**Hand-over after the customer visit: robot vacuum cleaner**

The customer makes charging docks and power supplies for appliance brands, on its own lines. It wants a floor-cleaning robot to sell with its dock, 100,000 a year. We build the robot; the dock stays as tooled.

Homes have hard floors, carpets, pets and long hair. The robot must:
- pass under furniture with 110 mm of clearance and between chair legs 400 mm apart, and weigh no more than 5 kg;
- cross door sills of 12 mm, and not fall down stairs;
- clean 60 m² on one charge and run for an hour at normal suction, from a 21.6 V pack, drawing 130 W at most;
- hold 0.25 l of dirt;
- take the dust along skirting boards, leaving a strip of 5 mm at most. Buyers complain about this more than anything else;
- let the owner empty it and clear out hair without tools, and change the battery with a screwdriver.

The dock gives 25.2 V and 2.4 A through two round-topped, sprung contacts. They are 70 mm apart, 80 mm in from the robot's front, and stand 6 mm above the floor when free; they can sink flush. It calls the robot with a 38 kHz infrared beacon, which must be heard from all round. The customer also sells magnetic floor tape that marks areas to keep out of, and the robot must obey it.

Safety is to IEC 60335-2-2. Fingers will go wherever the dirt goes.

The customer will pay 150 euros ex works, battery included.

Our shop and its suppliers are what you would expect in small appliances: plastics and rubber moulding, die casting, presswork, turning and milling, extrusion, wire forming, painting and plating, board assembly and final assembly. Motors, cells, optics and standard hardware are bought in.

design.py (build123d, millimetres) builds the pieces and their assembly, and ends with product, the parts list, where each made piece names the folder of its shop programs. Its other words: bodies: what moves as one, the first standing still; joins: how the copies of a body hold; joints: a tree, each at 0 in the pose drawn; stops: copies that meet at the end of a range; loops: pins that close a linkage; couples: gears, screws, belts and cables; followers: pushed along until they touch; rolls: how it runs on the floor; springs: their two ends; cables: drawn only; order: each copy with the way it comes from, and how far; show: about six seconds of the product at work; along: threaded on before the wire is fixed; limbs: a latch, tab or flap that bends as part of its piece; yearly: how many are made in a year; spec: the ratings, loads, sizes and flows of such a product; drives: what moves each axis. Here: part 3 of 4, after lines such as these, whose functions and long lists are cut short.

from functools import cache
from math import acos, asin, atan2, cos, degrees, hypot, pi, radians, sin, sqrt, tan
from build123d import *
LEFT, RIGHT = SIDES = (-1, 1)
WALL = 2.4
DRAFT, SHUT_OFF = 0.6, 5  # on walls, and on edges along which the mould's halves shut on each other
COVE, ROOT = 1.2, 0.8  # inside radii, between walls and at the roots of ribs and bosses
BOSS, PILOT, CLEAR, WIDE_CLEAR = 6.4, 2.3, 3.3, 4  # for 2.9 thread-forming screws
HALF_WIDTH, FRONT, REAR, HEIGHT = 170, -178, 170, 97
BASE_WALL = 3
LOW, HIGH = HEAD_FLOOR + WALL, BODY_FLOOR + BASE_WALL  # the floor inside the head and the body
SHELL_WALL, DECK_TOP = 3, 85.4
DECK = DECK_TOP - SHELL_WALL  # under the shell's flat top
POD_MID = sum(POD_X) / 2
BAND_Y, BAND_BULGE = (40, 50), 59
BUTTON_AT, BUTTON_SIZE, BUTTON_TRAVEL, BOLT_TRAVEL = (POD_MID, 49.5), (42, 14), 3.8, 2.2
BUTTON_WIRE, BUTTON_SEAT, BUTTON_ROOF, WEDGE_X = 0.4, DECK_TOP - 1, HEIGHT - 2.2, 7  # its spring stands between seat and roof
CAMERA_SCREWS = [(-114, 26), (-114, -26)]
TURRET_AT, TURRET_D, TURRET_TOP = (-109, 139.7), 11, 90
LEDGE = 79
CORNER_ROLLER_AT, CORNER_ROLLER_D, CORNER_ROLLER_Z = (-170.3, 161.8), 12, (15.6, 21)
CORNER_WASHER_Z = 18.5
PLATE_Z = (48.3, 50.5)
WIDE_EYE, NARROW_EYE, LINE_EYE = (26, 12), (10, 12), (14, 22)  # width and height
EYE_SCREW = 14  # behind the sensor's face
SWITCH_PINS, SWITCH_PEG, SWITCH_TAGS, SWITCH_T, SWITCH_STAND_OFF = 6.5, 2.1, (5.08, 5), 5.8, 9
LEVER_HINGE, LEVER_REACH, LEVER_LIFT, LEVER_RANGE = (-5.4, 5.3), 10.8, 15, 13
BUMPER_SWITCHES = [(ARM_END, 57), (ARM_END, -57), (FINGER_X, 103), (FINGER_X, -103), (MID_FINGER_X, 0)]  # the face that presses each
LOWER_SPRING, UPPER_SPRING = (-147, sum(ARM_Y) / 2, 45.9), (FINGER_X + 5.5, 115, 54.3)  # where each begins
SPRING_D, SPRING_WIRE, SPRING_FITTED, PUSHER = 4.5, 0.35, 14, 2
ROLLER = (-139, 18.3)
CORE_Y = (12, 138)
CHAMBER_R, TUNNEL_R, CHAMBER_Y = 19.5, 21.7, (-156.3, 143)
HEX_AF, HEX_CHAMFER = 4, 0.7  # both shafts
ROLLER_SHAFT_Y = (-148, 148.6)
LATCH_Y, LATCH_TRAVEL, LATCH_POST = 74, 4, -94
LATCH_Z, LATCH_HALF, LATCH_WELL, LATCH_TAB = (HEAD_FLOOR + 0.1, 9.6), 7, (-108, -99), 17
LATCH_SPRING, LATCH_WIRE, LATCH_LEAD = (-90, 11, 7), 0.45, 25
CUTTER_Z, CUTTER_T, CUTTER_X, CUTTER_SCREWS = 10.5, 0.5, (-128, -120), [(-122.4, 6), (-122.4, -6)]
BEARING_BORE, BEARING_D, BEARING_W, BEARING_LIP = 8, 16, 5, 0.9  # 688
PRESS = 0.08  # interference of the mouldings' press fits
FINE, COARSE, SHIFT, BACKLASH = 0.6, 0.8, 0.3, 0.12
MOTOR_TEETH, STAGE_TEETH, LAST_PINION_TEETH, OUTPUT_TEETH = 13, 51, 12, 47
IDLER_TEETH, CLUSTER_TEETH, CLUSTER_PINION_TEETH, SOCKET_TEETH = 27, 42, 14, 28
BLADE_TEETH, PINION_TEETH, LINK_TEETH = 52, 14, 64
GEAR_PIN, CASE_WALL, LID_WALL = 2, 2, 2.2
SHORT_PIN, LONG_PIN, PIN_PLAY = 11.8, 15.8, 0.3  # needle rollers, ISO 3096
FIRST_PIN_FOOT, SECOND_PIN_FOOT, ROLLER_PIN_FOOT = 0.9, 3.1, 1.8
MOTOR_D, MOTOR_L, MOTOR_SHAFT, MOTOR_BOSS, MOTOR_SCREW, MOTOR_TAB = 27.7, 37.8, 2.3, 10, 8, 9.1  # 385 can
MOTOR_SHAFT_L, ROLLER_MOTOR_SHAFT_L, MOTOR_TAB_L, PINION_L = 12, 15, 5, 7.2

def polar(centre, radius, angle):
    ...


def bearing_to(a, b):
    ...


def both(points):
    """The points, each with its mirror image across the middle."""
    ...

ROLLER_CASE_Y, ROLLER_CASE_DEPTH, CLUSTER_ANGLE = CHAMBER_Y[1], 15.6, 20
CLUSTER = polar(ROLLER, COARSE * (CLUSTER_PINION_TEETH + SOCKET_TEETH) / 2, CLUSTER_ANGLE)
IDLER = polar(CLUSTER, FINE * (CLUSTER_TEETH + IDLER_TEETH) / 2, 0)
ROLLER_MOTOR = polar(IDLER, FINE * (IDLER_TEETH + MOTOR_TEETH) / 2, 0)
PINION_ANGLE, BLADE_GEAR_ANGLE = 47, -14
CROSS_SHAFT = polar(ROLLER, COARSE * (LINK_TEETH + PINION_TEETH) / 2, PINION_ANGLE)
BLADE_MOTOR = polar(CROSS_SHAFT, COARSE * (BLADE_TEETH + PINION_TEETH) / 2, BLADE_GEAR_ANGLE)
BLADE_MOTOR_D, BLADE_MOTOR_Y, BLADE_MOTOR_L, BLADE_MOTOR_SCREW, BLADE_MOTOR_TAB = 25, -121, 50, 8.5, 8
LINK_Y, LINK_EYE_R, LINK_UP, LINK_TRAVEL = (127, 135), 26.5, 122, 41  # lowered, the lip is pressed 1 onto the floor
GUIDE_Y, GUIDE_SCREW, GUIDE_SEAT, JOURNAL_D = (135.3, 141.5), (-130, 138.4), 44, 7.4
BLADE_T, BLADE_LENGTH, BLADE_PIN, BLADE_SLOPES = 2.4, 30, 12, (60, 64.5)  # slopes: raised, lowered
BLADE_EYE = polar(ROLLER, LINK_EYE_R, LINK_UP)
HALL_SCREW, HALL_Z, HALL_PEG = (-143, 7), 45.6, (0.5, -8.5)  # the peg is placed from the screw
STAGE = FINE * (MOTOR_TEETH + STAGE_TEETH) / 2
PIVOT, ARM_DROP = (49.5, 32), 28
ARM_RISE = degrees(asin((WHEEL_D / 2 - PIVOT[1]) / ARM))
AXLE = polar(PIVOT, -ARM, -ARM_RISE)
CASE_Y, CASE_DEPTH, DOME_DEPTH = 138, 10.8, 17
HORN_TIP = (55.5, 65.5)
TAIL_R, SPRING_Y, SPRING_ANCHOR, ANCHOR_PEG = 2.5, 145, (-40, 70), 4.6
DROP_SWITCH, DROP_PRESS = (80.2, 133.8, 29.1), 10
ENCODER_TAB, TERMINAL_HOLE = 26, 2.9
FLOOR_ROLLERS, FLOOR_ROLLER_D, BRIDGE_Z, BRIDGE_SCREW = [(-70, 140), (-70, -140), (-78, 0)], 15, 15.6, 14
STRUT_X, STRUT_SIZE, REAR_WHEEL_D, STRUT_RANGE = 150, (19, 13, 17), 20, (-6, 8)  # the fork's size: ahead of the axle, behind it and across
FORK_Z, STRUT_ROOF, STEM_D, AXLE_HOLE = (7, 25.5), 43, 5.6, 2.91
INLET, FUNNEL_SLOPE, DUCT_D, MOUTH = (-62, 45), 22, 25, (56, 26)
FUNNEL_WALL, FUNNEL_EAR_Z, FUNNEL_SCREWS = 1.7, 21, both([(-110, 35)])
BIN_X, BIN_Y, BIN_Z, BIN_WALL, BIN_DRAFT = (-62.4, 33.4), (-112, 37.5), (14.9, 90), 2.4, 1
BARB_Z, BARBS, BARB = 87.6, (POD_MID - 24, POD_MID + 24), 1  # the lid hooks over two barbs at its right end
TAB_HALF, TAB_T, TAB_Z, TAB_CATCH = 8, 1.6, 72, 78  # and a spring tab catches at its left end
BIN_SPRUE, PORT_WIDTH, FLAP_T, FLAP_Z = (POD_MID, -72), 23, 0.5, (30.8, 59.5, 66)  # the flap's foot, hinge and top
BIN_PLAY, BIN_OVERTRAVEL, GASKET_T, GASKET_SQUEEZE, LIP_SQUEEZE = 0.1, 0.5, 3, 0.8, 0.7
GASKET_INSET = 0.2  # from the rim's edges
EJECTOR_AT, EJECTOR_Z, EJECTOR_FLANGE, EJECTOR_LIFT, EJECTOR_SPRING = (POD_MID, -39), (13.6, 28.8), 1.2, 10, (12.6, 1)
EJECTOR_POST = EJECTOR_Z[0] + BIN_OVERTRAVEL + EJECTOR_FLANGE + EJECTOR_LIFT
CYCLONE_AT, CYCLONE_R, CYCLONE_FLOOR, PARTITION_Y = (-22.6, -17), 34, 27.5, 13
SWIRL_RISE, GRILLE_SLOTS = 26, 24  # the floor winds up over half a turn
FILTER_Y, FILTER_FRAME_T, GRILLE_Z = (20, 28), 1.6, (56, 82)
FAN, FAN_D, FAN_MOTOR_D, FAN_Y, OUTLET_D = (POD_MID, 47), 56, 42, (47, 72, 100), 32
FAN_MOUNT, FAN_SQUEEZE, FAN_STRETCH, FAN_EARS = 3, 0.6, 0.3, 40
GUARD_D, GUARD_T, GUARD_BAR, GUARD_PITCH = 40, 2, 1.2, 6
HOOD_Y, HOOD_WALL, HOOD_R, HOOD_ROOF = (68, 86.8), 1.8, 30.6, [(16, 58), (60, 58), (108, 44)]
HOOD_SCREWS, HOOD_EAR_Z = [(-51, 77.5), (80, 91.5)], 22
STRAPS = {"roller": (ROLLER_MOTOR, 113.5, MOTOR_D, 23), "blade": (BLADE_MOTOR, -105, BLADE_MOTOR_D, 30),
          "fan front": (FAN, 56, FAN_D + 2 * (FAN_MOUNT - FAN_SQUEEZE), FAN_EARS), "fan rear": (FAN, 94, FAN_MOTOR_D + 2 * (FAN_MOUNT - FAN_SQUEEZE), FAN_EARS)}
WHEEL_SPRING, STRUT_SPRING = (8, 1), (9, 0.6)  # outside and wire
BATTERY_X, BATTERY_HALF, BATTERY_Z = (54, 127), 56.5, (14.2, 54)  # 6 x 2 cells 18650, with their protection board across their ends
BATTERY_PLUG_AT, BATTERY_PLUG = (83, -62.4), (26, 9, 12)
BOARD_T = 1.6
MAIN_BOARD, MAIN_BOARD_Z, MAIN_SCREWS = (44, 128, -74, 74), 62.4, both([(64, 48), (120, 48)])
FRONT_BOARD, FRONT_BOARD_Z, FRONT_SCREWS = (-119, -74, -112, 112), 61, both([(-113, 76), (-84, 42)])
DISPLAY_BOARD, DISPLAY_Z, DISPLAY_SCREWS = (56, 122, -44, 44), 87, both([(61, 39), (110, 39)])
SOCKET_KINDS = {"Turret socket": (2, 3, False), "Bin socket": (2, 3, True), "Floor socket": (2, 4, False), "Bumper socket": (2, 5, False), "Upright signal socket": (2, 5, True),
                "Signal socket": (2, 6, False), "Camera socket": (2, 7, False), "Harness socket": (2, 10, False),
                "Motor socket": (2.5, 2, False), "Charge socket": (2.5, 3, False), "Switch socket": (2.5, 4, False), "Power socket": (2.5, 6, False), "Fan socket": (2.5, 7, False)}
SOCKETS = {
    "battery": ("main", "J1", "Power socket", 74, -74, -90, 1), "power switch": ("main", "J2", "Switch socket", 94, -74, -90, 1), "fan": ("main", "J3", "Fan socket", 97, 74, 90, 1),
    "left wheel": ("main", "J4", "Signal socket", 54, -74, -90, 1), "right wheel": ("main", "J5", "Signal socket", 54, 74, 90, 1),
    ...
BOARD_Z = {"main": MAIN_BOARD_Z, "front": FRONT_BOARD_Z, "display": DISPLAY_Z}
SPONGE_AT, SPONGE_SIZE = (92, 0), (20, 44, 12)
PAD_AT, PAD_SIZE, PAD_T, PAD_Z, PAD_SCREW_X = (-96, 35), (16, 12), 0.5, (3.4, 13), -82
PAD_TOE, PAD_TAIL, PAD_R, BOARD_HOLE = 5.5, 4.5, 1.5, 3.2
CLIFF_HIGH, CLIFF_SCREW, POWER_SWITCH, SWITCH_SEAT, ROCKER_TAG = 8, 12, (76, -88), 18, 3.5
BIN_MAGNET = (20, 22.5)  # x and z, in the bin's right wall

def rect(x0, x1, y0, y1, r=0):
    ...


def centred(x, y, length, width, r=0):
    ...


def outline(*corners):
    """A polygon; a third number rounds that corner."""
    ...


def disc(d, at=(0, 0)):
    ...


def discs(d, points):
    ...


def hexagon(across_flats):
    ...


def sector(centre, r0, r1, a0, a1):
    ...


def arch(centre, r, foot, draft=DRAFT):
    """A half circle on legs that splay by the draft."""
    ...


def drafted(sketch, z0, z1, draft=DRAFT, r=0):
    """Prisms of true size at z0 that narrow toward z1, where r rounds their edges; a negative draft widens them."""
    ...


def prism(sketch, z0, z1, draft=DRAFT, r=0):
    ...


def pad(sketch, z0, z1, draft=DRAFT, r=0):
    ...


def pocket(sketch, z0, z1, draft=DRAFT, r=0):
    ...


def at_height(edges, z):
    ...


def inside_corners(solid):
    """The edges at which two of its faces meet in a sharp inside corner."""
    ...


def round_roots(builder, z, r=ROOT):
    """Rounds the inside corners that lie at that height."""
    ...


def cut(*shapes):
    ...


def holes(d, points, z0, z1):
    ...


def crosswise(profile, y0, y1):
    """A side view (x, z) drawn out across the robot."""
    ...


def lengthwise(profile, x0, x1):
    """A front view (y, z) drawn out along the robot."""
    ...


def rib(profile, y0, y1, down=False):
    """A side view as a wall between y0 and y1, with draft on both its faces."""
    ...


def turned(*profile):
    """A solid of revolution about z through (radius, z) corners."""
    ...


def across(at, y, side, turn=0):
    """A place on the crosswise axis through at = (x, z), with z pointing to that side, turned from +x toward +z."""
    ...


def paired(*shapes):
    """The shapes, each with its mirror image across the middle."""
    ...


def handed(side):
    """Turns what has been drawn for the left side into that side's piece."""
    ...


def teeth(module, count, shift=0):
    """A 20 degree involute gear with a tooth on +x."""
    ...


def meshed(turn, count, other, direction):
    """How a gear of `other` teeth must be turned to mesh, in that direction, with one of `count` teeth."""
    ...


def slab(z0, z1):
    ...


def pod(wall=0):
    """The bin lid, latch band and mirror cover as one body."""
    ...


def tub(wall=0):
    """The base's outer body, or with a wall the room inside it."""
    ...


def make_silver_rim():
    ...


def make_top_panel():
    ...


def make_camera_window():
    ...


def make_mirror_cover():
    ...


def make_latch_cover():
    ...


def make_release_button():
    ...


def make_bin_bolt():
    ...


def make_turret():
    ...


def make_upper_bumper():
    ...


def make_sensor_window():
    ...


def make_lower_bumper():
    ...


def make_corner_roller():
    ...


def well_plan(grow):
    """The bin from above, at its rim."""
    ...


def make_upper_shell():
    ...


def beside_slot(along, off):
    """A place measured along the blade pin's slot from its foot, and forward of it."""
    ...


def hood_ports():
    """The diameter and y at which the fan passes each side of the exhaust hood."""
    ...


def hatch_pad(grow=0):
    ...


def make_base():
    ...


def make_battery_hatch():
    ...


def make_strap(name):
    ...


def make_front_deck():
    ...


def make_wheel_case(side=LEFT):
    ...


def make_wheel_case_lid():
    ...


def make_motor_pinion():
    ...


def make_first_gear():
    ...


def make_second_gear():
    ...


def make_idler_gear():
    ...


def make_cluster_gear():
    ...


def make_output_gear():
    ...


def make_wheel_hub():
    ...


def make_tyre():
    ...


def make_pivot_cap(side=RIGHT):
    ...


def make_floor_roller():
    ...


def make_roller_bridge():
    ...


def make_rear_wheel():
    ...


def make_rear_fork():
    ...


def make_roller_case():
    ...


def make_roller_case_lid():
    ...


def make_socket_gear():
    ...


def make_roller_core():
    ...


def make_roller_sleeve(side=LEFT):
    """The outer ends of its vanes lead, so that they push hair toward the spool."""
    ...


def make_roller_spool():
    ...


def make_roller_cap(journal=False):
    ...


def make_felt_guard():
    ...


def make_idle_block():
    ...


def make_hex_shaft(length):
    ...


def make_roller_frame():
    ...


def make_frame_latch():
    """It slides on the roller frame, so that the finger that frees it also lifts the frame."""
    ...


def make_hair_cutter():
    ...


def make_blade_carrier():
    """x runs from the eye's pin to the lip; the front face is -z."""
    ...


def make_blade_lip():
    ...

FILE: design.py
def make_blade_link():
    inner, tip, width = TUNNEL_R + 0.2, COARSE * (LINK_TEETH / 2 + 1), LINK_Y[1] - LINK_Y[0]
    eye, pitch = polar((0, 0), LINK_EYE_R, LINK_UP), 360 / LINK_TEETH
    with BuildPart() as link:
        pad((Rot(0, 0, PINION_ANGLE) * teeth(COARSE, LINK_TEETH)) & sector((0, 0), inner, 30, PINION_ANGLE - 8.5 * pitch, PINION_ANGLE + 3 * pitch), 0, width, 0)
        pad([sector((0, 0), inner, tip - 0.01, PINION_ANGLE + 2.5 * pitch, LINK_UP), disc(5.8, eye)], 0, width, 0)
        pocket(sector((0, 0), inner + 1.5, tip - 1.5, PINION_ANGLE + 4 * pitch, LINK_UP - 9), width, 2.5)
        holes(BLADE_T + 0.3, [eye], 0, width)
    return link.part


def make_blade_pinion():
    width, length = LINK_Y[1] - LINK_Y[0], GUIDE_Y[1] - LINK_Y[0]
    with BuildPart() as pinion:
        pad(teeth(COARSE, PINION_TEETH), 0.4, width, 0)
        pad(disc(JOURNAL_D + 0.15), width, length, 1)
        pocket(hexagon(HEX_AF + 0.2), 0.4, length)
    return pinion.part


def make_blade_gear():
    width = LINK_Y[1] - LINK_Y[0]
    with BuildPart() as gear:
        pad(teeth(COARSE, BLADE_TEETH), 0, width, 0)
        for bay in drafted([disc(35.6) - disc(9) - [Rot(0, 0, a) * rect(0, 20, -0.6, 0.6) for a in range(18, 378, 36)]], width, 2.2):
            cut(bay.fillet(COVE / 2, bay.edges() - at_height(bay.edges(), width)))
        pocket(disc(4 - PRESS) & rect(-3, 1.5 - PRESS / 2, -3, 3), 0, width, 0)
    return gear.part


def make_blade_guide(side=RIGHT):
    x, z = CROSS_SHAFT
    seat, top = GUIDE_SEAT, GUIDE_SEAT + 2.2
    strip = outline(beside_slot(1.4, 1.4), beside_slot(28, 1.4), (-139, seat), (x - 6.2, seat), (x - 6.1, z), (x + 6.1, z), (x + 6, top - 1.5), (x + 4, top + 0.6), (x - 5, top + 0.6), (x - 6, top),
                    (-139.3, top), beside_slot(29, 3.6), beside_slot(4.4, 3.6), beside_slot(1.9, 2.1))
    with BuildPart() as guide:
        add(rib(strip - disc(JOURNAL_D + 0.4, CROSS_SHAFT), *GUIDE_Y))
        add(rib(sector(ROLLER, 26.6, 28.6, 79, 93), LINK_Y[0] + 2, GUIDE_Y[0] + 1.5))  # keeps the link down
        holes(CLEAR, [GUIDE_SCREW], seat, top)
        handed(-side)
    return guide.part


# ---------------------------------------------------------------- Air path

FUNNEL_PLACE = Pos(INLET[0], 0, INLET[1]) * Rot(0, 90 - FUNNEL_SLOPE, 0)


def funnel_body(wall, past=0):
    """z runs along the duct and ends at the bin's wall."""
    mouth, r = centred(0, 0, MOUTH[1] - 0.4 + 2 * wall, MOUTH[0] - 0.4 + 2 * wall, 4 + wall), DUCT_D / 2 + wall + 0.1
    corners = sorted(bearing_to((0, 0), (v.X, v.Y * 0.45)) for v in mouth.vertices())
    throat = Wire([Edge.make_three_point_arc(*[polar((0, 0), r, a + (b - a) * t) for t in (0, 0.5, 1)]) for a, b in zip(corners, corners[1:] + [corners[0] + 360])])
    return [prism(mouth, -44, -72 - past, -DRAFT), Solid.make_loft([Pos(0, 0, -44) * mouth.outer_wire(), Pos(0, 0, -17) * throat], ruled=True), prism(Face(throat), -17, -9 + past, 1.2)]


def make_inlet_funnel():
    here = FUNNEL_PLACE.inverse()
    x, y = FUNNEL_SCREWS[1]
    ear = outline((-117, 27), (x + 6, 27), (x + 6, y - 2), (x + 6, y - CLEAR / 2 - 0.2), (x - 1.8, y - CLEAR / 2), (x - 1.8, y + CLEAR / 2), (x + 6, y + CLEAR / 2 + 0.2), (x + 6, y + 4.4), (-117, y + 5))
    with BuildPart() as funnel:
        add(funnel_body(FUNNEL_WALL) + [here * lug for lug in paired(prism(ear, FUNNEL_EAR_Z, FUNNEL_EAR_Z + WALL, 0))])
        cut(*funnel_body(0, 1))
        cut(here * crosswise(arch(ROLLER, TUNNEL_R + 0.05, 0), -50, 50))
    return funnel.part


def make_duct_seal():
    here = FUNNEL_PLACE.inverse() * Pos(BIN_X[0], 0, BARB_Z) * Rot(0, -BIN_DRAFT, 0) * Pos(0, 0, INLET[1] - BARB_Z) * Rot(0, 90, 0)  # on the bin's wall, which bends the lip back
    with BuildPart() as seal:
        pad(disc(DUCT_D + 7), -16, 8, 0)
        cut(here * prism(disc(100), -2, 50, 0))
        add(here * turned((0, -3.4), (17.8, -3.4), (17.8, -2.2), (19.8, LIP_SQUEEZE - 0.5), (19, LIP_SQUEEZE), (16.2, -2), (0, -2)))
        holes(DUCT_D + 2.8, [(0, 0)], -16, -8.5)
        holes(DUCT_D + 0.4, [(0, 0)], -8.5, 10)
    return seal.part


def bin_body(inset, foot, top, r=0):
    return [prism(well_plan(-inset), BARB_Z, foot, BIN_DRAFT, r), prism(well_plan(-inset), BARB_Z, top, 0)]


def bin_lean(z):
    """How far the bin's walls lie inside its rim at that height."""
    return (BARB_Z - z) * tan(radians(BIN_DRAFT))


def inlet_port():
    return centred(0, INLET[1], PORT_WIDTH, DUCT_D + 1, PORT_WIDTH / 2 - 0.5)


def magnet_floor():
    return BIN_Y[1] - bin_lean(BIN_MAGNET[1]) - 2.2


def make_dust_bin():
    (x0, x1), (y0, y1), (z0, z1) = BIN_X, BIN_Y, BIN_Z
    barb = lambda y, out, z: outline((y - out, z), (y + out, z), (y + out, z + 0.5), (y - out / 4, z + 2.2), (y - out, z + 2.2))
    with BuildPart() as cup:
        add(bin_body(0, z0, z1))
        chamfer(cup.faces().sort_by(Axis.Z)[0].edges(), 1.2)
        add([lengthwise(barb(y1, BARB, BARB_Z), x - 6, x + 6) for x in BARBS] + [lengthwise(barb(y0, -BARB - 0.3, TAB_CATCH), POD_MID - 4.5, POD_MID + 4.5)])  # for the lid's hooks and its tab
        cut(*bin_body(BIN_WALL, z0 + BIN_WALL, z1 + 1, COVE))
        pad(disc(EJECTOR_SPRING[0] + 6.4, EJECTOR_AT), z0 + 1, EJECTOR_Z[1] + 1.6, r=ROOT + 1.6)  # the ejector's pocket
        round_roots(cup, z0 + BIN_WALL)
        cut(across((POD_MID, TAB_Z - 5), y0 + bin_lean(TAB_Z - 5), LEFT) * prism(centred(0, 0, 2 * TAB_HALF, 15, 4), 0.3, -1.2, 30))  # lets a fingertip under the tab
        pad(rect(x1 - 7, x1 - 1.6, PARTITION_Y - 2.2, PARTITION_Y - 0.1), z0 + 1, INLET[1])  # this rib and the next place the cyclone
        pad(centred(CYCLONE_AT[0], CYCLONE_AT[1] - CYCLONE_R - WALL - 1.1, 20, 1.6), z0 + 1, z0 + 7)
        pocket(disc(EJECTOR_SPRING[0] + 2.6, EJECTOR_AT), z0, EJECTOR_Z[1], r=ROOT)
        pocket(disc(EJECTOR_SPRING[0] + 5.4, EJECTOR_AT), z0, z0 + 1.6, 45)
        pad(centred(BIN_MAGNET[0], magnet_floor() - 0.5, 7, 2), z0 + 1, BIN_MAGNET[1] + 4)  # backs the magnet by which the robot knows its bin
        cut(lengthwise(inlet_port(), x0 - 1, x0 + 4), crosswise(disc(OUTLET_D, FAN), y1 - 4, y1 + 1), crosswise(disc(4.05, BIN_MAGNET), magnet_floor(), y1 + 1))
    return cup.part


def make_inlet_flap():
    """It hangs inside the bin's inlet, glued along its top, and keeps the dirt in when the fan stops. x runs down from its hinge."""
    foot, hinge, top = FLAP_Z
    with BuildPart() as flap:
        pad(outline((hinge - top, -12.6, 1), (hinge - foot, -12.6, 8), (hinge - foot, 12.6, 8), (hinge - top, 12.6, 1)), 0, FLAP_T, 0)
    return flap.part

def make_ejector():
    """A sleeve that its spring lifts until its foot meets the washer on the post."""
    foot, top = EJECTOR_Z[0] + BIN_OVERTRAVEL, EJECTOR_Z[1]
    with BuildPart() as sleeve:
        pad(disc(EJECTOR_SPRING[0] + 1), top - EJECTOR_FLANGE, top)
        pad(disc(10.1), top - EJECTOR_FLANGE, foot)
        pocket(disc(7.6), top, foot + EJECTOR_FLANGE)
        holes(5.9, [(0, 0)], foot, foot + EJECTOR_FLANGE)
    return sleeve.part


def barb_window(x, z=BARB_Z, half=6.3):
    return rect(x - half, x + half, z - 0.05, z + 2.4)


def bolt_window():
    return rect(POD_MID - 7.4, POD_MID + 7.4, DECK_TOP + 0.1, DECK_TOP + 3.4 + BIN_OVERTRAVEL)


def gasket_plan(inset):
    """The bin's rim and the top of its partition."""
    return well_plan(-inset) - (well_plan(inset - BIN_WALL) - rect(-80, 50, PARTITION_Y + inset - 0.3, PARTITION_Y + WALL - inset - 0.3))


def make_lid_gasket():
    with BuildPart() as gasket:
        pad(gasket_plan(GASKET_INSET), 0, GASKET_T, 0)
    return gasket.part


def make_bin_lid():
    """Its tab is pulled out with a fingertip; the lid then swings up and slips off the barbs at its other end."""
    end, foot, inner = BAND_Y[0] - 0.3, DECK_TOP + BIN_OVERTRAVEL + 0.1, BIN_Y[0] - 0.3
    outer = inner - TAB_T
    tab = outline((inner + 0.2, HEIGHT - 1.5), (outer - 0.25, HEIGHT - 1.5), (outer, TAB_Z), (outer + 0.7, TAB_Z), (inner, TAB_Z + 3.2))
    with BuildPart() as lid:
        add(pod())
        cut(pod(2) & prism(rect(-80, 50, -130, end - 2), DECK, HEIGHT))
        add(prism(gasket_plan(0) + (well_plan(0.4) - well_plan(-1)), BIN_Z[1] + GASKET_T - GASKET_SQUEEZE, HEIGHT, -DRAFT) & pod(1))  # carries the gasket
        pocket(rect(-80, 50, end, 130), DECK, HEIGHT + 1, -DRAFT)
        cut(slab(DECK, foot))
        pad(rect(POD_MID - 33, POD_MID + 33, end - 2, end - 0.05), foot, DECK_TOP - 2.4, 0)
        add(lengthwise(tab, POD_MID - TAB_HALF - 1, POD_MID + TAB_HALF + 1) & prism(rect(POD_MID - TAB_HALF, POD_MID + TAB_HALF, -130, 0), HEIGHT, TAB_Z - 1))
        cut(*[crosswise(window, end - 2.5, end + 1) for window in (bolt_window(), *map(barb_window, BARBS))])
        cut(crosswise(barb_window(POD_MID, TAB_CATCH, 4.8), outer - 1, inner + 1))
    return lid.part


def under_swirl(lift):
    """All that lies under the cyclone's winding floor, or so much higher."""
    def section(angle):
        top = CYCLONE_FLOOR + lift - SWIRL_RISE * angle / 180
        return Pos(*CYCLONE_AT) * Rot(0, 0, angle) * (Plane.XZ * rect(8, CYCLONE_R + 6, BIN_Z[0], top)).outer_wire()
    return Solid.make_loft([section(angle) for angle in range(10, -191, -20)])


def make_cyclone():
    (x, y), r, floor = CYCLONE_AT, CYCLONE_R, CYCLONE_FLOOR
    foot, top, half = BIN_Z[0] + BIN_WALL, HEIGHT - 2.2, r + WALL - 0.3
    left_half = rect(-80, 50, -130, y)
    footprint = (disc(2 * (r + WALL), CYCLONE_AT) & left_half) + rect(x - half, x + half, y, PARTITION_Y + 1)
    partition = rect(BIN_X[0], BIN_X[1], PARTITION_Y, PARTITION_Y + WALL)
    spacers = [centred(POD_MID + k * 28, (PARTITION_Y + 1 + FILTER_Y[0]) / 2, 2.2, FILTER_Y[0] - PARTITION_Y - 1) for k in (-1, 0, 1)]
    vault = (under_swirl(0) & prism(disc(2 * (r + WALL - 2), CYCLONE_AT) & left_half, foot, top, 1)).solid()
    with BuildPart() as cyclone:
        pad(disc(2 * (r + WALL), CYCLONE_AT) & rect(-80, 50, -130, PARTITION_Y + 1.5), floor, top)
        pad(rect(x, x + 24, 6, PARTITION_Y + 1.5), floor, top)
        pocket(disc(2 * r, CYCLONE_AT), floor + 2, top, -DRAFT)
        pocket(rect(BIN_X[0], x, y, PARTITION_Y + 3), floor + 2, top, -DRAFT)  # air comes in along the partition
        pocket(rect(x - 17, x + 17, y - r - 5, y - r + 8), top - 24, top, -DRAFT)  # dirt spills into the bin
        pad([partition, rect(BIN_X[0], x - r - 1, y - 3, y - 0.6)], floor, top)
        pad(spacers, floor, BARB_Z - 1.6)  # keep the foam off the partition
        pad(footprint, floor, floor + 2)
        add(under_swirl(2) & prism(disc(2 * r + 2, CYCLONE_AT) & left_half, floor + 1, top, 0))  # lifts the swirl and its dirt over the inlet
        pad(rect(x - r - 1.5, x - 12, y - 2, y + 1.6), floor + 1, floor + 2 + SWIRL_RISE + 0.3)  # with the partition and the tube, this makes the inlet a tangential nozzle
        pad(disc(26, CYCLONE_AT), floor + 1, GRILLE_Z[0] + 6)
        fillet(inside_corners(cyclone.part).filter_by(lambda edge: edge.length > 22 and edge.center().X > x - r), ROOT)
        pad([footprint, partition], floor, foot)
        pocket(rect(x - half + 2, x + half - 2, y - 2, PARTITION_Y - 1, 2), foot, floor, 1, ROOT)  # clean air leaves under the floor
        cut(vault.fillet(ROOT, vault.edges().sort_by(SortBy.LENGTH)[-2:].sort_by(Axis.Z)[-1:]))
        pocket(rect(x - 30, x + 30, PARTITION_Y - 3, PARTITION_Y + 3), foot, floor)
        pocket(disc(22.6, CYCLONE_AT), foot, GRILLE_Z[0] + 6)
        pocket(rect(-80, 50, PARTITION_Y - 0.6, 40), BIN_Z[1], HEIGHT, -DRAFT)  # the lid's gasket closes on the partition
        add(prism(well_plan(-BIN_WALL - 0.1), BARB_Z, foot, BIN_DRAFT, COVE) + prism(well_plan(-BIN_WALL - 0.1), BARB_Z, top, 2), mode=Mode.INTERSECT)
    return cyclone.part


def make_cyclone_grille():
    height = GRILLE_Z[1] - GRILLE_Z[0]
    with BuildPart() as grille:
        pad(disc(29.8), 0, height, 1)
        pocket(disc(25.45), 0, 6, 1)
        pocket(disc(24.4), 6, height - 2, 1)
        pocket([sector((0, 0), 9, 17, a - 4, a + 4) for a in range(0, 360, 360 // GRILLE_SLOTS)], height, 8)
        pad(disc(8), height, height + 1.5, 40)
    return grille.part


def filter_plan(inset, top):
    """The bin's section seen from its left."""
    foot = BIN_Z[0] + BIN_WALL
    lean = lambda z: BIN_WALL + inset + bin_lean(z)
    return outline((BIN_X[0] + lean(foot), foot, COVE), (BIN_X[1] - lean(foot), foot, COVE), (BIN_X[1] - lean(top), top), (BIN_X[0] + lean(top), top))


def make_foam_filter():
    with BuildPart() as foam:
        pad(filter_plan(-1, HEIGHT - 1.2), 0, FILTER_Y[1] - FILTER_Y[0], 0)  # oversize, so that no air passes it by
    return foam.part


def make_filter_frame():
    top = BARB_Z + 1.8
    with BuildPart() as frame:
        pad(filter_plan(0.3, top), 0, FILTER_FRAME_T, 0)
        pocket([centred(POD_MID + i * 21, 27 + k * 16, 18, 13, 2) for i in (-1.5, -0.5, 0.5, 1.5) for k in range(4)], 0, FILTER_FRAME_T, 0)
        for z in (20, 51, 83):  # pegs keep a room free behind it, through which every window reaches the fan
            pad(discs(2.4, [(POD_MID + i * 21, z) for i in SIDES]), 0, FILTER_Y[1] + FILTER_FRAME_T + 0.1 - (BIN_Y[1] - BIN_WALL - bin_lean(z)))
        pad(centred(POD_MID, top + 1.5, 22, 7, 3) - centred(POD_MID, top + 1.7, 17, 2.6, 1.2), 0, FILTER_FRAME_T, 0)  # pull ring
    return frame.part


def mount_bead(out, start, middle, end):
    """A rubber mount's outside: its strap squeezes only one bead."""
    clear = out - FAN_SQUEEZE - 0.1
    return [(clear, start), (clear, middle - 1.4), (out, middle - 0.6), (out, middle + 0.6), (clear, middle + 1.4), (clear, end)]


def make_fan_seal():
    r, face, flange = FAN_D / 2, BIN_Y[1] - bin_lean(FAN[1]) - FAN_Y[0] - LIP_SQUEEZE, -GUARD_T - 1.6
    out, bore, seat = r + FAN_MOUNT, OUTLET_D / 2 + 0.5, r - FAN_STRETCH
    with BuildPart() as seal:  # its thin lip hardly drags on the bin, and the suction presses it on
        add(turned((bore + 3.6, face), (bore + 4.2, face + 0.65), (bore + 1.1, face + 3.8), (bore + 1.8, flange), (out + 1, flange), (out + 1, 3.7),
                   *mount_bead(out, 3.7, STRAPS["fan front"][1] - FAN_Y[0], 16), (seat, 16), (seat, 0), (GUARD_D / 2 - FAN_STRETCH, 0), (GUARD_D / 2 - FAN_STRETCH, -GUARD_T), (bore, -GUARD_T), (bore, face + 3.4)))
    return seal.part


def make_fan_guard():
    """It lies between the seal and the fan, and keeps fingers from the impeller when the bin is out."""
    bars = [centred((k + 0.5) * GUARD_PITCH, 0, GUARD_BAR, GUARD_D) for k in range(-2, 2)] + [centred(0, 0, GUARD_D, GUARD_BAR), centred(0, 0, GUARD_PITCH, 3 * GUARD_BAR)]
    with BuildPart() as guard:
        pad(disc(GUARD_D), 0, GUARD_T, 0)
        pocket(disc(4.8 * GUARD_PITCH) - bars, 0, GUARD_T, 0)
    return guard.part


def hood_body(wall):
    """The exhaust hood's outside, or with a wall the room under it."""
    (x, z), (y0, y1), foot = FAN, (HOOD_Y[0] + wall, HOOD_Y[1] - wall), HIGH - (1 if wall else 0)
    front, rear = x - HOOD_R - 1 + wall, 128 + wall
    above = outline((front, y0), (rear, y0, 4 + wall), (rear + 3, 49 + wall, 2), (REAR, 49 + wall), (REAR, 140), (rear - 8.5, 140), (rear - 18, 113 + wall * 0.4), (rear - 9, 104 + wall * 0.4, 4 + wall), (rear - 9, y1, 2 + wall), (front, y1))
    side = outline((x, foot), (REAR + 1, foot), (REAR + 1, HOOD_ROOF[-1][1] - wall), *[(u, v - wall) for u, v in HOOD_ROOF[::-1]], (x, HOOD_ROOF[0][1] - wall))
    return (prism(above, foot, DECK) & (crosswise(side, 40, 150) + crosswise(arch(FAN, HOOD_R - wall, foot), 40, 150))).solid()


def make_exhaust_hood():
    """With the base's floor it leads the air from the fan to the vents, past the boards and optics."""
    (x0, y0), (x1, y1) = HOOD_SCREWS
    room = hood_body(HOOD_WALL)
    roof = {edge for face in room.faces() if face.normal_at().Z > 0.2 for edge in face.edges()}
    eaves = [edge for face in room.faces() if abs(face.normal_at().Z) < 0.2 for edge in face.edges() if edge in roof and FAN[0] - HOOD_R + 3 < edge.center().X < REAR - 5]
    with BuildPart() as hood:
        add(hood_body(0))
        pad([rect(x0 - 3.7, x0 + 7, y0 - 3.7, y0 + 3.7, 2), rect(x1 - 3.7, x1 + 3.7, y1 - 6.4, y1 + 3.7, 1)], HOOD_EAR_Z, HOOD_EAR_Z + WALL, 0)
        cut(room.fillet(ROOT, eaves), *[crosswise(arch(FAN, d / 2 + 0.4, HIGH - 1), y - 3, y + 3) for d, y in hood_ports()])
        pocket(hatch_pad(ROOT), HIGH, HIGH + 2.3, 12)
        holes(CLEAR, HOOD_SCREWS, HOOD_EAR_Z, HOOD_EAR_Z + WALL)
        add(tub(BASE_WALL + 0.3).moved(Pos(0, 0, -0.3)) + prism(rect(-60, 120, 60, 100), HIGH, DECK, 0), mode=Mode.INTERSECT)
    return hood.part


def make_fan_cushion():
    r = FAN_MOTOR_D / 2
    out = r + FAN_MOUNT
    with BuildPart() as cushion:
        add(turned((r - FAN_STRETCH, -13), *mount_bead(out, -13, STRAPS["fan rear"][1] - FAN_Y[2], -0.7), (out + 1, -0.7), (out + 1, 2.5), (14, 2.5), (14, 0), (r - FAN_STRETCH, 0)))
    return cushion.part


# ---------------------------------------------------------------- Boards and contacts

def make_board(sketch, screws):
    with BuildPart() as board:
        pad(sketch, 0, BOARD_T, 0)
        holes(BOARD_HOLE, screws, 0, BOARD_T)
    return board.part


def make_main_board():
    return make_board(rect(*MAIN_BOARD, 4), MAIN_SCREWS)


def make_front_board():
    return make_board(rect(*FRONT_BOARD, 4), FRONT_SCREWS)


def make_display_board():
    return make_board(rect(*DISPLAY_BOARD, 4), DISPLAY_SCREWS)


def make_encoder_board():
    with BuildPart() as board:
        pad([disc(26), rect(0, ENCODER_TAB, -8, 8, 1.5)], 0, BOARD_T, 0)
        holes(MOTOR_BOSS + 0.4, [(0, 0)], 0, BOARD_T)
        holes(TERMINAL_HOLE, [(side * MOTOR_TAB, 0) for side in SIDES], 0, BOARD_T)
    return board.part


def make_sponge_pad():
    with BuildPart() as sponge:
        pad(centred(0, 0, *SPONGE_SIZE[:2], 2), 0, SPONGE_SIZE[2], 0)
    return sponge.part


def make_charging_pad():
    (length, width), t = PAD_SIZE, PAD_T
    a, rise, end = length / 2, PAD_Z[1] - PAD_Z[0], PAD_SCREW_X - PAD_AT[0] + PAD_TAIL
    inner, outer = PAD_R, PAD_R + t
    strip = outline((-a, PAD_TOE), (-a, 0, outer), (a, 0, outer), (a, rise, inner), (end, rise), (end, rise + t), (a - t, rise + t, outer), (a - t, t, inner), (t - a, t, inner), (t - a, PAD_TOE))
    with BuildPart() as contact:
        add(crosswise(strip, -width / 2, width / 2))
        holes(BOARD_HOLE, [(PAD_SCREW_X - PAD_AT[0], 0)], rise, rise + t)
    return contact.part


def make_spring(outer, wire, fitted):
    with BuildPart() as spring:
        pad(disc(outer) - disc(outer - 2 * wire), 0, fitted, 0)
    return spring.part


def make_wheel_spring():  # a hook goes round the horn's peg and one, a quarter turn from it, round the anchor's
    (outer, wire), fitted = WHEEL_SPRING, WHEEL_SPRING_FITTED
    bore = outer - 2 * wire
    ring = lambda at: disc(outer, (0, at)) - disc(bore, (0, at))
    with BuildPart() as spring:
        pad(disc(outer) - disc(bore), bore, fitted - bore, 0)
        add([crosswise(ring(outer / 2), -wire / 2, wire / 2), lengthwise(ring(fitted - outer / 2), -wire / 2, wire / 2)])
    return spring.part


# ---------------------------------------------------------------- Bought parts

def make_screw(d, length, head, high, tip):
    with BuildPart() as screw:
        add(turned((0, -length), (d / 2 - tip * 0.45, -length), (d / 2, tip - length), (d / 2, 0), (head / 2, 0), (head / 2, high * 0.55), (head * 0.32, high), (0, high)))
        pocket([centred(0, 0, head / 2, head / 9), centred(0, 0, head / 9, head / 2)], high, high / 2, 0)
    return screw.part


def make_ring(bore, outside, width):
    with BuildPart() as part:
        pad(disc(outside) - disc(bore), 0, width, 0)
    return part.part


def make_pin(d, length):
    with BuildPart() as pin:
        Cylinder(d / 2, length, align=(Align.CENTER, Align.CENTER, Align.MIN))
        chamfer(pin.edges().filter_by(GeomType.CIRCLE), d / 10)
    return pin.part


def make_motor():
    with BuildPart() as motor:
        pad(disc(MOTOR_D), 0, 5.5 - MOTOR_L, 0)
        fillet(motor.edges().sort_by(Axis.Z)[-1], 0.9)
        pad(disc(MOTOR_D - 1), 5.5 - MOTOR_L, -MOTOR_L, 0)
        pad(disc(MOTOR_BOSS), 2, -MOTOR_L - 2.5, 0)
        pad([centred(side * MOTOR_TAB, 0, 0.4, 2.7) for side in SIDES], -MOTOR_L, -MOTOR_L - MOTOR_TAB_L, 0)
        holes(MOTOR_SHAFT + 0.04, [(0, 0)], 2, -MOTOR_L - 2.5)
        holes(2.5, [(side * MOTOR_SCREW, 0) for side in SIDES], 0, -6)
    return motor.part


def make_motor_shaft(front, rear):
    with BuildPart() as shaft:
        pad(disc(MOTOR_SHAFT), front, -MOTOR_L - rear, 0)
        chamfer(shaft.edges().filter_by(GeomType.CIRCLE), 0.2)
    return shaft.part


def make_blade_motor():
    with BuildPart() as motor:
        pad(disc(BLADE_MOTOR_D), 0, -24, 0)
        pad(disc(BLADE_MOTOR_D - 0.6), -24, -BLADE_MOTOR_L, 0)
        pad(disc(7), 0, 2.5, 0)
        pad([centred(0, side * BLADE_MOTOR_TAB, 2, 0.4) for side in SIDES], -BLADE_MOTOR_L, -BLADE_MOTOR_L - 3, 0)
        holes(4.04, [(0, 0)], 2.5, -8)
        holes(3, [(side * BLADE_MOTOR_SCREW, 0) for side in SIDES], 0, -5)
    return motor.part


def make_blade_motor_shaft():
    with BuildPart() as shaft:
        pad(disc(4), -7.9, 14, 0)
        pocket(rect(1.5, 3, -3, 3), 6, 14, 0)
    return shaft.part


def make_fan():
    r, m, neck, end = FAN_D / 2, FAN_MOTOR_D / 2, FAN_Y[1] - FAN_Y[0], FAN_Y[2] - FAN_Y[0]
    with BuildPart() as fan:
        add(turned((14, 0), (r, 0), (r, neck), (m, neck + 2), (m, end), (0, end), (0, 40), (2.02, 40), (2.02, 17), (m, 17), (m, neck - 2), (r - 1.5, neck - 2), (r - 1.5, 1.5), (14, 1.5)))
        pocket([sector((0, 0), m + 0.5, r - 1.6, a + 5, a + 40) for a in range(0, 360, 45)], neck - 3, neck + 3, 0)  # the air leaves here
    return fan.part


def make_impeller():
    with BuildPart() as impeller:
        add(turned((0, 6), (3, 6), (8, 13), (24, 14), (24, 15.5), (2, 15.5), (2, 39.9), (0, 39.9)))
        pad([Rot(0, 0, a) * outline((7, 0), (17, 3.5), (22, 9), (21.2, 9.4), (16.5, 4.2), (7, 0.9)) for a in range(0, 360, 40)], 3, 14.5, 0)
    return impeller.part


def make_battery():
    with BuildPart() as pack:
        add(lengthwise(rect(-BATTERY_HALF + 0.2, BATTERY_HALF - 0.2, BATTERY_Z[0] + 0.8, BATTERY_Z[1] - 0.4, 8), BATTERY_X[0] + 0.2, BATTERY_X[1] - 0.2))
        chamfer(pack.faces().filter_by(Axis.X).edges(), 1.6)
    return pack.part


def make_battery_plug():
    length, width, high = BATTERY_PLUG
    with BuildPart() as plug:
        pad(centred(0, 0, length, width, 1), 0, high, 0)
        pad(centred(0, 0, length / 2, 4), high, high + 2, 0)  # the catch that holds its halves together
    return plug.part


def make_switch():
    with BuildPart() as case:
        pad(rect(-6.4, 6.4, -1.5, 5), 0, SWITCH_T, 0)
        add([crosswise(centred(k * SWITCH_TAGS[0], SWITCH_T / 2, 0.5, 1.2), -SWITCH_TAGS[1], -1.5) for k in (-1, 0, 1)])
        holes(2, [(side * SWITCH_PINS / 2, 0) for side in SIDES], 0, SWITCH_T)
        holes(1.3, [LEVER_HINGE], 1.2, SWITCH_T - 1.2)
    return case.part


def make_switch_lever():
    with BuildPart() as lever:
        pad([disc(1.2), rect(0, LEVER_REACH, -0.15, 0.15)], 1.3, SWITCH_T - 1.3, 0)
    return lever.part


def make_rocker_switch():
    with BuildPart() as switch:
        pad(centred(0, 0, 21, 15), 0, 2, 0)
        pad(centred(0, 0, 19, 12.7), 0, -11, 0)
        pad([centred(side * ROCKER_TAG, 0, 0.8, 4.8) for side in SIDES], -11, -17.1, 0)
        add(crosswise(outline((-7.8, 2), (8.3, 2), (8.3, 5.1), (-7.8, 3)), -5, 5))
    return switch.part


def make_eye(width, height, lenses, lens_d):
    """A forward sensor: its face is on x = 0, with a lug for one screw behind it."""
    with BuildPart() as eye:
        pad(rect(1, 10, -width / 2, width / 2), 0, height, 0)
        add([lengthwise(disc(lens_d, at), 0, 1) for at in lenses])
        pad(rect(10, EYE_SCREW + 3.4, -3.4, 3.4), 6, 6 + BOARD_T, 0)
        holes(3.2, [(EYE_SCREW, 0)], 6, 8)
    return eye.part


def make_cliff_sensor():
    with BuildPart() as sensor:
        pad(centred(0, 0, 14, 9), 0, CLIFF_HIGH, 0)
        pad(centred(0, 0, 10, 6), 0, -2, 0)
        pad(rect(7, CLIFF_SCREW + 3.4, -3.4, 3.4), 6, 6 + BOARD_T, 0)
        holes(3.2, [(CLIFF_SCREW, 0)], 6, 8)
    return sensor.part


def make_field_sensor():
    """A small board with a magnetic sensor; its screw is at the origin."""
    with BuildPart() as sensor:
        pad(rect(-9, 4, -12, 4), 0, BOARD_T, 0)
        pad(rect(-8.5, -5.5, -9, -5), 0, -1.5, 0)
        holes(2.2, [HALL_PEG], 0, BOARD_T)
        holes(3.2, [(0, 0)], 0, BOARD_T)
    return sensor.part


def make_receiver():
    with BuildPart() as receiver:
        add(turned((0, -2.2), (1.95, -2.2), (1.95, 0), (3, 0), (3, 6, 2), (0, 6)))
    return receiver.part


def socket_depth(kind):
    """How far a side-entry socket's pins and its back lie behind its mouth."""
    return (6.25, 7.6) if SOCKET_KINDS[kind][0] == 2 else (9.2, 11.5)


def make_socket(kind):
    """A keyed wire-to-board socket with its plug: a side-entry one faces +x."""
    pitch, pins, upright = SOCKET_KINDS[kind]
    width, thick = (pins + 1) * pitch, pitch * 2.4
    with BuildPart() as socket:
        pad(centred(0, 0, thick, width) if upright else rect(-socket_depth(kind)[1], 1, -width / 2, width / 2), 0, pitch * 4 if upright else thick, 0)
        pocket(centred(thick / 2, 0, 1, width / 2) if upright else rect(-4, 1, -width / 4, width / 4), thick - 0.5, pitch * 4, 0)  # the key
    return socket.part


def make_camera_module():
    with BuildPart() as module:
        pad(rect(-18, 22, -32, 32, 2), 0, BOARD_T, 0)
        pad([centred(12, 14, 16, 14), centred(12, -14, 16, 14)], BOARD_T, BOARD_T + 2.5, 0)  # screening cans
        pad([centred(19.5, 27, 5, 9), centred(-15.5, -14, 5, 10)], BOARD_T, BOARD_T + 3, 0)  # keyed sockets, for the main board and the line sensor
        pad(centred(0, 0, 13, 13), BOARD_T, 7, 0)
        pad(disc(12), 7, 16, 0)
        holes(8, [(0, 0)], 15.4, 16)
        holes(3.2, [(0, y) for _, y in CAMERA_SCREWS], 0, BOARD_T)
    return module.part


# ---------------------------------------------------------------- Places

ARM_GEARS = [polar(PIVOT, -k * STAGE, -ARM_RISE) for k in (1, 2)]
SECOND_TURN = meshed(0, OUTPUT_TEETH, LAST_PINION_TEETH, -ARM_RISE)
FIRST_TURN = meshed(SECOND_TURN, STAGE_TEETH, MOTOR_TEETH, -ARM_RISE)
ROTOR_TURN = meshed(FIRST_TURN, STAGE_TEETH, MOTOR_TEETH, -ARM_RISE)
CLUSTER_TURN = meshed(0, SOCKET_TEETH, CLUSTER_PINION_TEETH, CLUSTER_ANGLE)
IDLER_TURN = meshed(CLUSTER_TURN, CLUSTER_TEETH, IDLER_TEETH, 0)
ROLLER_ROTOR_TURN = meshed(IDLER_TURN, IDLER_TEETH, MOTOR_TEETH, 0)
SHAFT_TURN = meshed(PINION_ANGLE, LINK_TEETH, PINION_TEETH, PINION_ANGLE)
BLADE_GEAR_TURN = meshed(SHAFT_TURN, PINION_TEETH, BLADE_TEETH, BLADE_GEAR_ANGLE)
FLAP_PLACE = Pos(BIN_X[0] + BIN_WALL + bin_lean(FLAP_Z[1]), 0, FLAP_Z[1]) * Rot(0, 90 - BIN_DRAFT, 0)
BLADE_PLACE = Pos(BLADE_EYE[0], 0, BLADE_EYE[1]) * Rot(0, 180 - BLADE_SLOPES[0], 0)
SPRING_HOOK = polar(HORN_TIP, 2 + WHEEL_SPRING[1], bearing_to(SPRING_ANCHOR, HORN_TIP))  # over the hooks, behind their pegs
SPRING_EYE = (SPRING_ANCHOR[0] - ANCHOR_PEG - WHEEL_SPRING[1] - 0.1, SPRING_ANCHOR[1] + 0.2)
WHEEL_SPRING_FITTED = hypot(SPRING_HOOK[0] - SPRING_EYE[0], SPRING_HOOK[1] - SPRING_EYE[1])
EJECTOR_FITTED = EJECTOR_Z[1] - EJECTOR_FLANGE - EJECTOR_Z[0]
# Return springs: the body that each pushes, where it begins and the way it runs
RETURN_SPRINGS = [*[("lower bumper", at, (1, 0, 0)) for at in both([LOWER_SPRING])], *[("upper bumper", at, (1, 0, 0)) for at in both([UPPER_SPRING])],
                  ("bin bolt", (BUTTON_AT[0], BUTTON_AT[1] + 11, DECK_TOP + SPRING_D / 2), (0, 1, 0))]
LATCH_SPRINGS = [(f"{name} latch", (LATCH_SPRING[0], side * LATCH_Y + LATCH_SPRING[1], LATCH_SPRING[2]), (-1, 0, 0)) for name, side in (("left", LEFT), ("right", RIGHT))]
SWITCHES = [Pos(x + SWITCH_STAND_OFF, y, PLATE_Z[1]) * Rot(0, 0, 90) for x, y in BUMPER_SWITCHES] + [
    Pos(DROP_SWITCH[0], -DROP_SWITCH[1], DROP_SWITCH[2] + SWITCH_T) * Rot(180, 0, 0) * Rot(0, 0, 90), Pos(*DROP_SWITCH) * Rot(0, 0, 90)]
PRESSED = [0] * len(BUMPER_SWITCHES) + [DROP_PRESS] * 2


def in_arm(at, w, side, turn=0):
    return across(at, side * (CASE_Y + w), side, turn)


def behind_motor(w, side):
    return across(PIVOT, side * (CASE_Y - MOTOR_L - w), -side, 90 - ARM_RISE)


def in_roller_case(at, w, turn=0):
    return across(at, ROLLER_CASE_Y + w, RIGHT, turn)


def down(points, z):
    return [Pos(x, y, z) for x, y, *_ in points]


def up(points, z):
    return [Pos(x, y, z) * Rot(180, 0, 0) for x, y, *_ in points]


def socket_place(name):
    board, _, _, x, y, facing, side = SOCKETS[name]
    return Pos(x, y, BOARD_Z[board] + (BOARD_T if side > 0 else 0)) * Rot(0, 0, facing) * Rot(0 if side > 0 else 180, 0, 0)


def sockets(kind):
    return [socket_place(name) for name, socket in SOCKETS.items() if socket[2] == kind]


def along(start, way):
    return Plane(start, z_dir=way).location


if __name__ == "__main__":
    long_screw, board_screw, short_screw = [make_screw(2.9, length, 5.5, 2.4, 2.3) for length in (9.5, 8, 6.5)]
    lid_screw, small_screw = [make_screw(2.2, length, 4.2, 1.8, 1.8) for length in (8, 6.5)]
    motor_screw, bracket_screw = make_screw(2.5, 5, 5, 2.1, 0.4), make_screw(3, 6, 5.6, 2.4, 0.4)
    washer, short_pin, long_pin = make_ring(3.2, 7, 0.5), make_pin(GEAR_PIN, SHORT_PIN), make_pin(GEAR_PIN, LONG_PIN)
    inner_ring, outer_ring = make_ring(BEARING_BORE, 10.6, BEARING_W), make_ring(11, BEARING_D, BEARING_W)
    motor, motor_shaft, motor_pinion = make_motor(), make_motor_shaft(MOTOR_SHAFT_L, 6.4), make_motor_pinion()
    first_gear, second_gear, output_gear, hub, tyre = make_first_gear(), make_second_gear(), make_output_gear(), make_wheel_hub(), make_tyre()
    case_lid, encoder_board, encoder_magnet = make_wheel_case_lid(), make_encoder_board(), make_ring(MOTOR_SHAFT - 0.04, 16, 2.5)
    wheel_spring = make_wheel_spring()
    return_spring, latch_spring = [make_spring(SPRING_D, wire, SPRING_FITTED) for wire in (SPRING_WIRE, LATCH_WIRE)]
    floor_roller, bridge, corner_roller, latch, contact = make_floor_roller(), make_roller_bridge(), make_corner_roller(), make_frame_latch(), make_charging_pad()
    core, felt, link, blade_pinion = make_roller_core(), make_felt_guard(), make_blade_link(), make_blade_pinion()
    magnet = make_pin(4, 2)
    turret, receiver, switch, lever = make_turret(), make_receiver(), make_switch(), make_switch_lever()
    wide_eye, narrow_eye, cliff_sensor, field_sensor = make_eye(*WIDE_EYE, [(-8, 6.5), (8, 6.5)], 7), make_eye(*NARROW_EYE, [(-2.4, 6.5), (2.4, 6.5)], 3.6), make_cliff_sensor(), make_field_sensor()
    socket = {kind: make_socket(kind) for kind in SOCKET_KINDS}
    strap_place = {name: Pos(at[0], y, at[1]) for name, (at, y, *_) in STRAPS.items()}
    bearings = [*[in_arm(AXLE, BEARING_LIP, side) for side in SIDES], in_roller_case(ROLLER, BEARING_LIP), across(ROLLER, -CHAMBER_Y[1] - BEARING_LIP, LEFT)]
    washers = [*down(both([(LATCH_POST, LATCH_Y)]), LATCH_Z[1] + 0.2), Pos(STRUT_X, 0, STRUT_ROOF + WALL - STRUT_RANGE[0]), *up(both([CORNER_ROLLER_AT]), CORNER_WASHER_Z), Pos(*EJECTOR_AT, EJECTOR_POST)]
    assembly = Compound(children=[
        Location() * make_base(),  # Base-1
        Location() * make_upper_shell(),  # Upper shell-1
        Location() * make_silver_rim(),  # Silver rim-1
        Location() * make_top_panel(),  # Top panel-1
        Location() * make_camera_window(),  # Camera window-1
        Location() * make_mirror_cover(),  # Mirror cover-1
        Location() * make_latch_cover(),  # Latch cover-1
        Location() * make_release_button(),  # Release button-1
        Location() * make_bin_bolt(),  # Bin bolt-1
        Pos(*BUTTON_AT, BUTTON_SEAT) * make_spring(SPRING_D, BUTTON_WIRE, BUTTON_ROOF - BUTTON_SEAT),  # Button spring-1
        Location() * make_upper_bumper(),  # Upper bumper-1
        Location() * make_sensor_window(),  # Sensor window-1
        *[place * turret for place in down(both([TURRET_AT]), LEDGE)],  # Turret window
        *[place * receiver for place in down(both([TURRET_AT]), LEDGE)],  # Infrared receiver
        Location() * make_lower_bumper(),  # Lower bumper-1
        *[place * corner_roller for place in down(both([CORNER_ROLLER_AT]), CORNER_ROLLER_Z[0])],  # Corner roller
        Location() * make_front_deck(),  # Front deck-1
        Location() * make_battery_hatch(),  # Battery hatch-1
        Location() * make_battery(),  # Battery-1
        Pos(*BATTERY_PLUG_AT, BATTERY_Z[0]) * make_battery_plug(),  # Battery plug-1
        in_arm(PIVOT, 0, LEFT, -ARM_RISE) * make_wheel_case(LEFT),  # Left gear case-1
        in_arm(PIVOT, 0, RIGHT, -ARM_RISE) * make_wheel_case(RIGHT),  # Right gear case-1
        *[in_arm(PIVOT, 0, side, -ARM_RISE) * case_lid for side in SIDES],  # Gear case lid
        *[in_arm(PIVOT, 0, side, 90 - ARM_RISE) * motor for side in SIDES],  # Wheel motor
        *[in_arm(PIVOT, 0, side) * motor_shaft for side in SIDES],  # Wheel motor shaft
        *[place * motor_pinion for place in [in_arm(PIVOT, 2.4, side, ROTOR_TURN) for side in SIDES] + [in_roller_case(ROLLER_MOTOR, 15.2 - PINION_L, ROLLER_ROTOR_TURN)]],  # Motor pinion
        *[in_arm(ARM_GEARS[0], 2.6, side, FIRST_TURN) * first_gear for side in SIDES],  # First gear
        *[in_arm(ARM_GEARS[1], 6.3, side, SECOND_TURN) * second_gear for side in SIDES],  # Second gear
        *[in_arm(AXLE, 0, side) * output_gear for side in SIDES],  # Output gear
        *[in_arm(ARM_GEARS[0], FIRST_PIN_FOOT, side) * short_pin for side in SIDES],  # Short gear pin
        *[place * long_pin for place in [in_arm(ARM_GEARS[1], SECOND_PIN_FOOT, side) for side in SIDES] + [in_roller_case(at, ROLLER_PIN_FOOT) for at in (CLUSTER, IDLER)]],  # Gear pin
        *[place * inner_ring for place in bearings],  # Bearing inner ring
        *[place * outer_ring for place in bearings],  # Bearing outer ring
        *[in_arm(AXLE, 0, side) * hub for side in SIDES],  # Wheel hub
        *[in_arm(AXLE, 0, side) * tyre for side in SIDES],  # Tyre
        *[behind_motor(0, side) * encoder_board for side in SIDES],  # Encoder board
        *[behind_motor(3.6, side) * encoder_magnet for side in SIDES],  # Encoder magnet
        Location() * make_pivot_cap(LEFT),  # Left pivot cap-1
        Location() * make_pivot_cap(RIGHT),  # Right pivot cap-1
        *[along((SPRING_HOOK[0], side * SPRING_Y, SPRING_HOOK[1]), (SPRING_EYE[0] - SPRING_HOOK[0], 0, SPRING_EYE[1] - SPRING_HOOK[1])) * wheel_spring for side in SIDES],  # Wheel spring
        *[across((x, FLOOR_ROLLER_D / 2), y, LEFT) * floor_roller for x, y in FLOOR_ROLLERS],  # Floor roller
        *[place * bridge for place in down(FLOOR_ROLLERS, 0)],  # Roller bridge

        Pos(STRUT_X, 0) * make_rear_fork(),  # Rear fork-1
        across((STRUT_X, REAR_WHEEL_D / 2), 0, LEFT) * make_rear_wheel(),  # Rear wheel-1
        across((STRUT_X, REAR_WHEEL_D / 2), 8, LEFT) * make_pin(3, 16),  # Rear axle-1
        Pos(STRUT_X, 0, FORK_Z[1]) * make_spring(*STRUT_SPRING, STRUT_ROOF - FORK_Z[1]),  # Rear spring-1
        in_roller_case(ROLLER, 0) * make_roller_case(),  # Roller gear case-1
        in_roller_case(ROLLER, 0) * make_roller_case_lid(),  # Roller case lid-1
        in_roller_case(ROLLER_MOTOR, 0, 90) * motor,  # Roller motor-1
        in_roller_case(ROLLER_MOTOR, 0) * make_motor_shaft(ROLLER_MOTOR_SHAFT_L, 2),  # Roller motor shaft-1
        across(IDLER, ROLLER_CASE_Y + 15.2, LEFT, IDLER_TURN) * make_idler_gear(),  # Idler gear-1
        across(CLUSTER, ROLLER_CASE_Y + 15.2, LEFT, CLUSTER_TURN) * make_cluster_gear(),  # Cluster gear-1
        in_roller_case(ROLLER, 0) * make_socket_gear(),  # Socket gear-1
        across(ROLLER, ROLLER_SHAFT_Y[0], RIGHT) * make_hex_shaft(ROLLER_SHAFT_Y[1] - ROLLER_SHAFT_Y[0]),  # Roller shaft-1
        *[across(ROLLER, side * CORE_Y[0], side) * core for side in SIDES],  # Roller core
        across(ROLLER, -CORE_Y[0], LEFT) * make_roller_sleeve(LEFT),  # Left roller sleeve-1
        across(ROLLER, CORE_Y[0], RIGHT) * make_roller_sleeve(RIGHT),  # Right roller sleeve-1
        across(ROLLER, 0, RIGHT) * make_roller_spool(),  # Roller spool-1
        across(ROLLER, CORE_Y[1], RIGHT) * make_roller_cap(),  # Drive cap-1
        across(ROLLER, -CORE_Y[1], LEFT) * make_roller_cap(journal=True),  # Idle cap-1
        *[across(ROLLER, side * (CORE_Y[1] + 2.8), side) * felt for side in SIDES],  # Felt guard
        across(ROLLER, -CHAMBER_Y[1], LEFT) * make_idle_block(),  # Idle block-1
        Location() * make_roller_frame(),  # Roller frame-1
        Pos(0, 0, CUTTER_Z) * make_hair_cutter(),  # Hair cutter-1
        *[Pos(0, side * LATCH_Y) * latch for side in SIDES],  # Frame latch
        BLADE_PLACE * make_blade_carrier(),  # Blade carrier-1
        BLADE_PLACE * Pos(0, 0, -BLADE_T / 2) * make_blade_lip(),  # Blade lip-1
        BLADE_PLACE * Pos(0.5, 0, -BLADE_T / 2 - 1.8) * magnet,  # Blade magnet-1
        *[across(ROLLER, y, LEFT) * link for y in (-LINK_Y[0], LINK_Y[1])],  # Blade link
        *[across(CROSS_SHAFT, side * LINK_Y[0], side, SHAFT_TURN) * blade_pinion for side in SIDES],  # Blade pinion
        across(CROSS_SHAFT, -GUIDE_Y[1], RIGHT, SHAFT_TURN) * make_hex_shaft(2 * GUIDE_Y[1]),  # Cross shaft-1
        Location() * make_blade_guide(LEFT),  # Left blade guide-1
        Location() * make_blade_guide(RIGHT),  # Right blade guide-1
        across(BLADE_MOTOR, -LINK_Y[0], LEFT, BLADE_GEAR_TURN) * make_blade_gear(),  # Blade gear-1
        across(BLADE_MOTOR, BLADE_MOTOR_Y, LEFT) * make_blade_motor(),  # Blade motor-1
        across(BLADE_MOTOR, BLADE_MOTOR_Y, LEFT, BLADE_GEAR_TURN) * make_blade_motor_shaft(),  # Blade motor shaft-1
        strap_place["roller"] * make_strap("roller"),  # Roller motor strap-1
        strap_place["blade"] * make_strap("blade"),  # Blade motor bracket-1
        strap_place["fan front"] * make_strap("fan front"),  # Front fan strap-1
        strap_place["fan rear"] * make_strap("fan rear"),  # Rear fan strap-1
        FUNNEL_PLACE * make_inlet_funnel(),  # Inlet funnel-1
        FUNNEL_PLACE * make_duct_seal(),  # Duct seal-1
        Location() * make_dust_bin(),  # Dust bin-1
        Location() * make_bin_lid(),  # Bin lid-1
        FLAP_PLACE * make_inlet_flap(),  # Inlet flap-1
        across(BIN_MAGNET, magnet_floor(), RIGHT) * magnet,  # Bin magnet-1
        Pos(0, 0, BIN_Z[1] - GASKET_SQUEEZE) * make_lid_gasket(),  # Lid gasket-1
        Pos(*EJECTOR_AT) * make_ejector(),  # Ejector-1
        Pos(*EJECTOR_AT, EJECTOR_Z[0]) * make_spring(*EJECTOR_SPRING, EJECTOR_FITTED),  # Ejector spring-1
        Location() * make_cyclone(),  # Cyclone-1
        Pos(*CYCLONE_AT, GRILLE_Z[0]) * make_cyclone_grille(),  # Cyclone grille-1
        across((0, 0), FILTER_Y[1], LEFT) * make_foam_filter(),  # Foam filter-1
        across((0, 0), FILTER_Y[1] + FILTER_FRAME_T, LEFT) * make_filter_frame(),  # Filter frame-1
        across(FAN, FAN_Y[0], RIGHT) * make_fan(),  # Fan motor-1
        across(FAN, FAN_Y[0], RIGHT) * make_impeller(),  # Fan impeller-1
        across(FAN, FAN_Y[0], RIGHT) * make_fan_seal(),  # Fan seal-1
        across(FAN, FAN_Y[2], RIGHT) * make_fan_cushion(),  # Fan cushion-1
        across(FAN, FAN_Y[0], LEFT) * make_fan_guard(),  # Fan guard-1
        Location() * make_exhaust_hood(),  # Exhaust hood-1
        Pos(0, 0, MAIN_BOARD_Z) * make_main_board(),  # Main board-1
        Pos(0, 0, FRONT_BOARD_Z) * make_front_board(),  # Front board-1
        Pos(0, 0, DISPLAY_Z) * make_display_board(),  # Display board-1
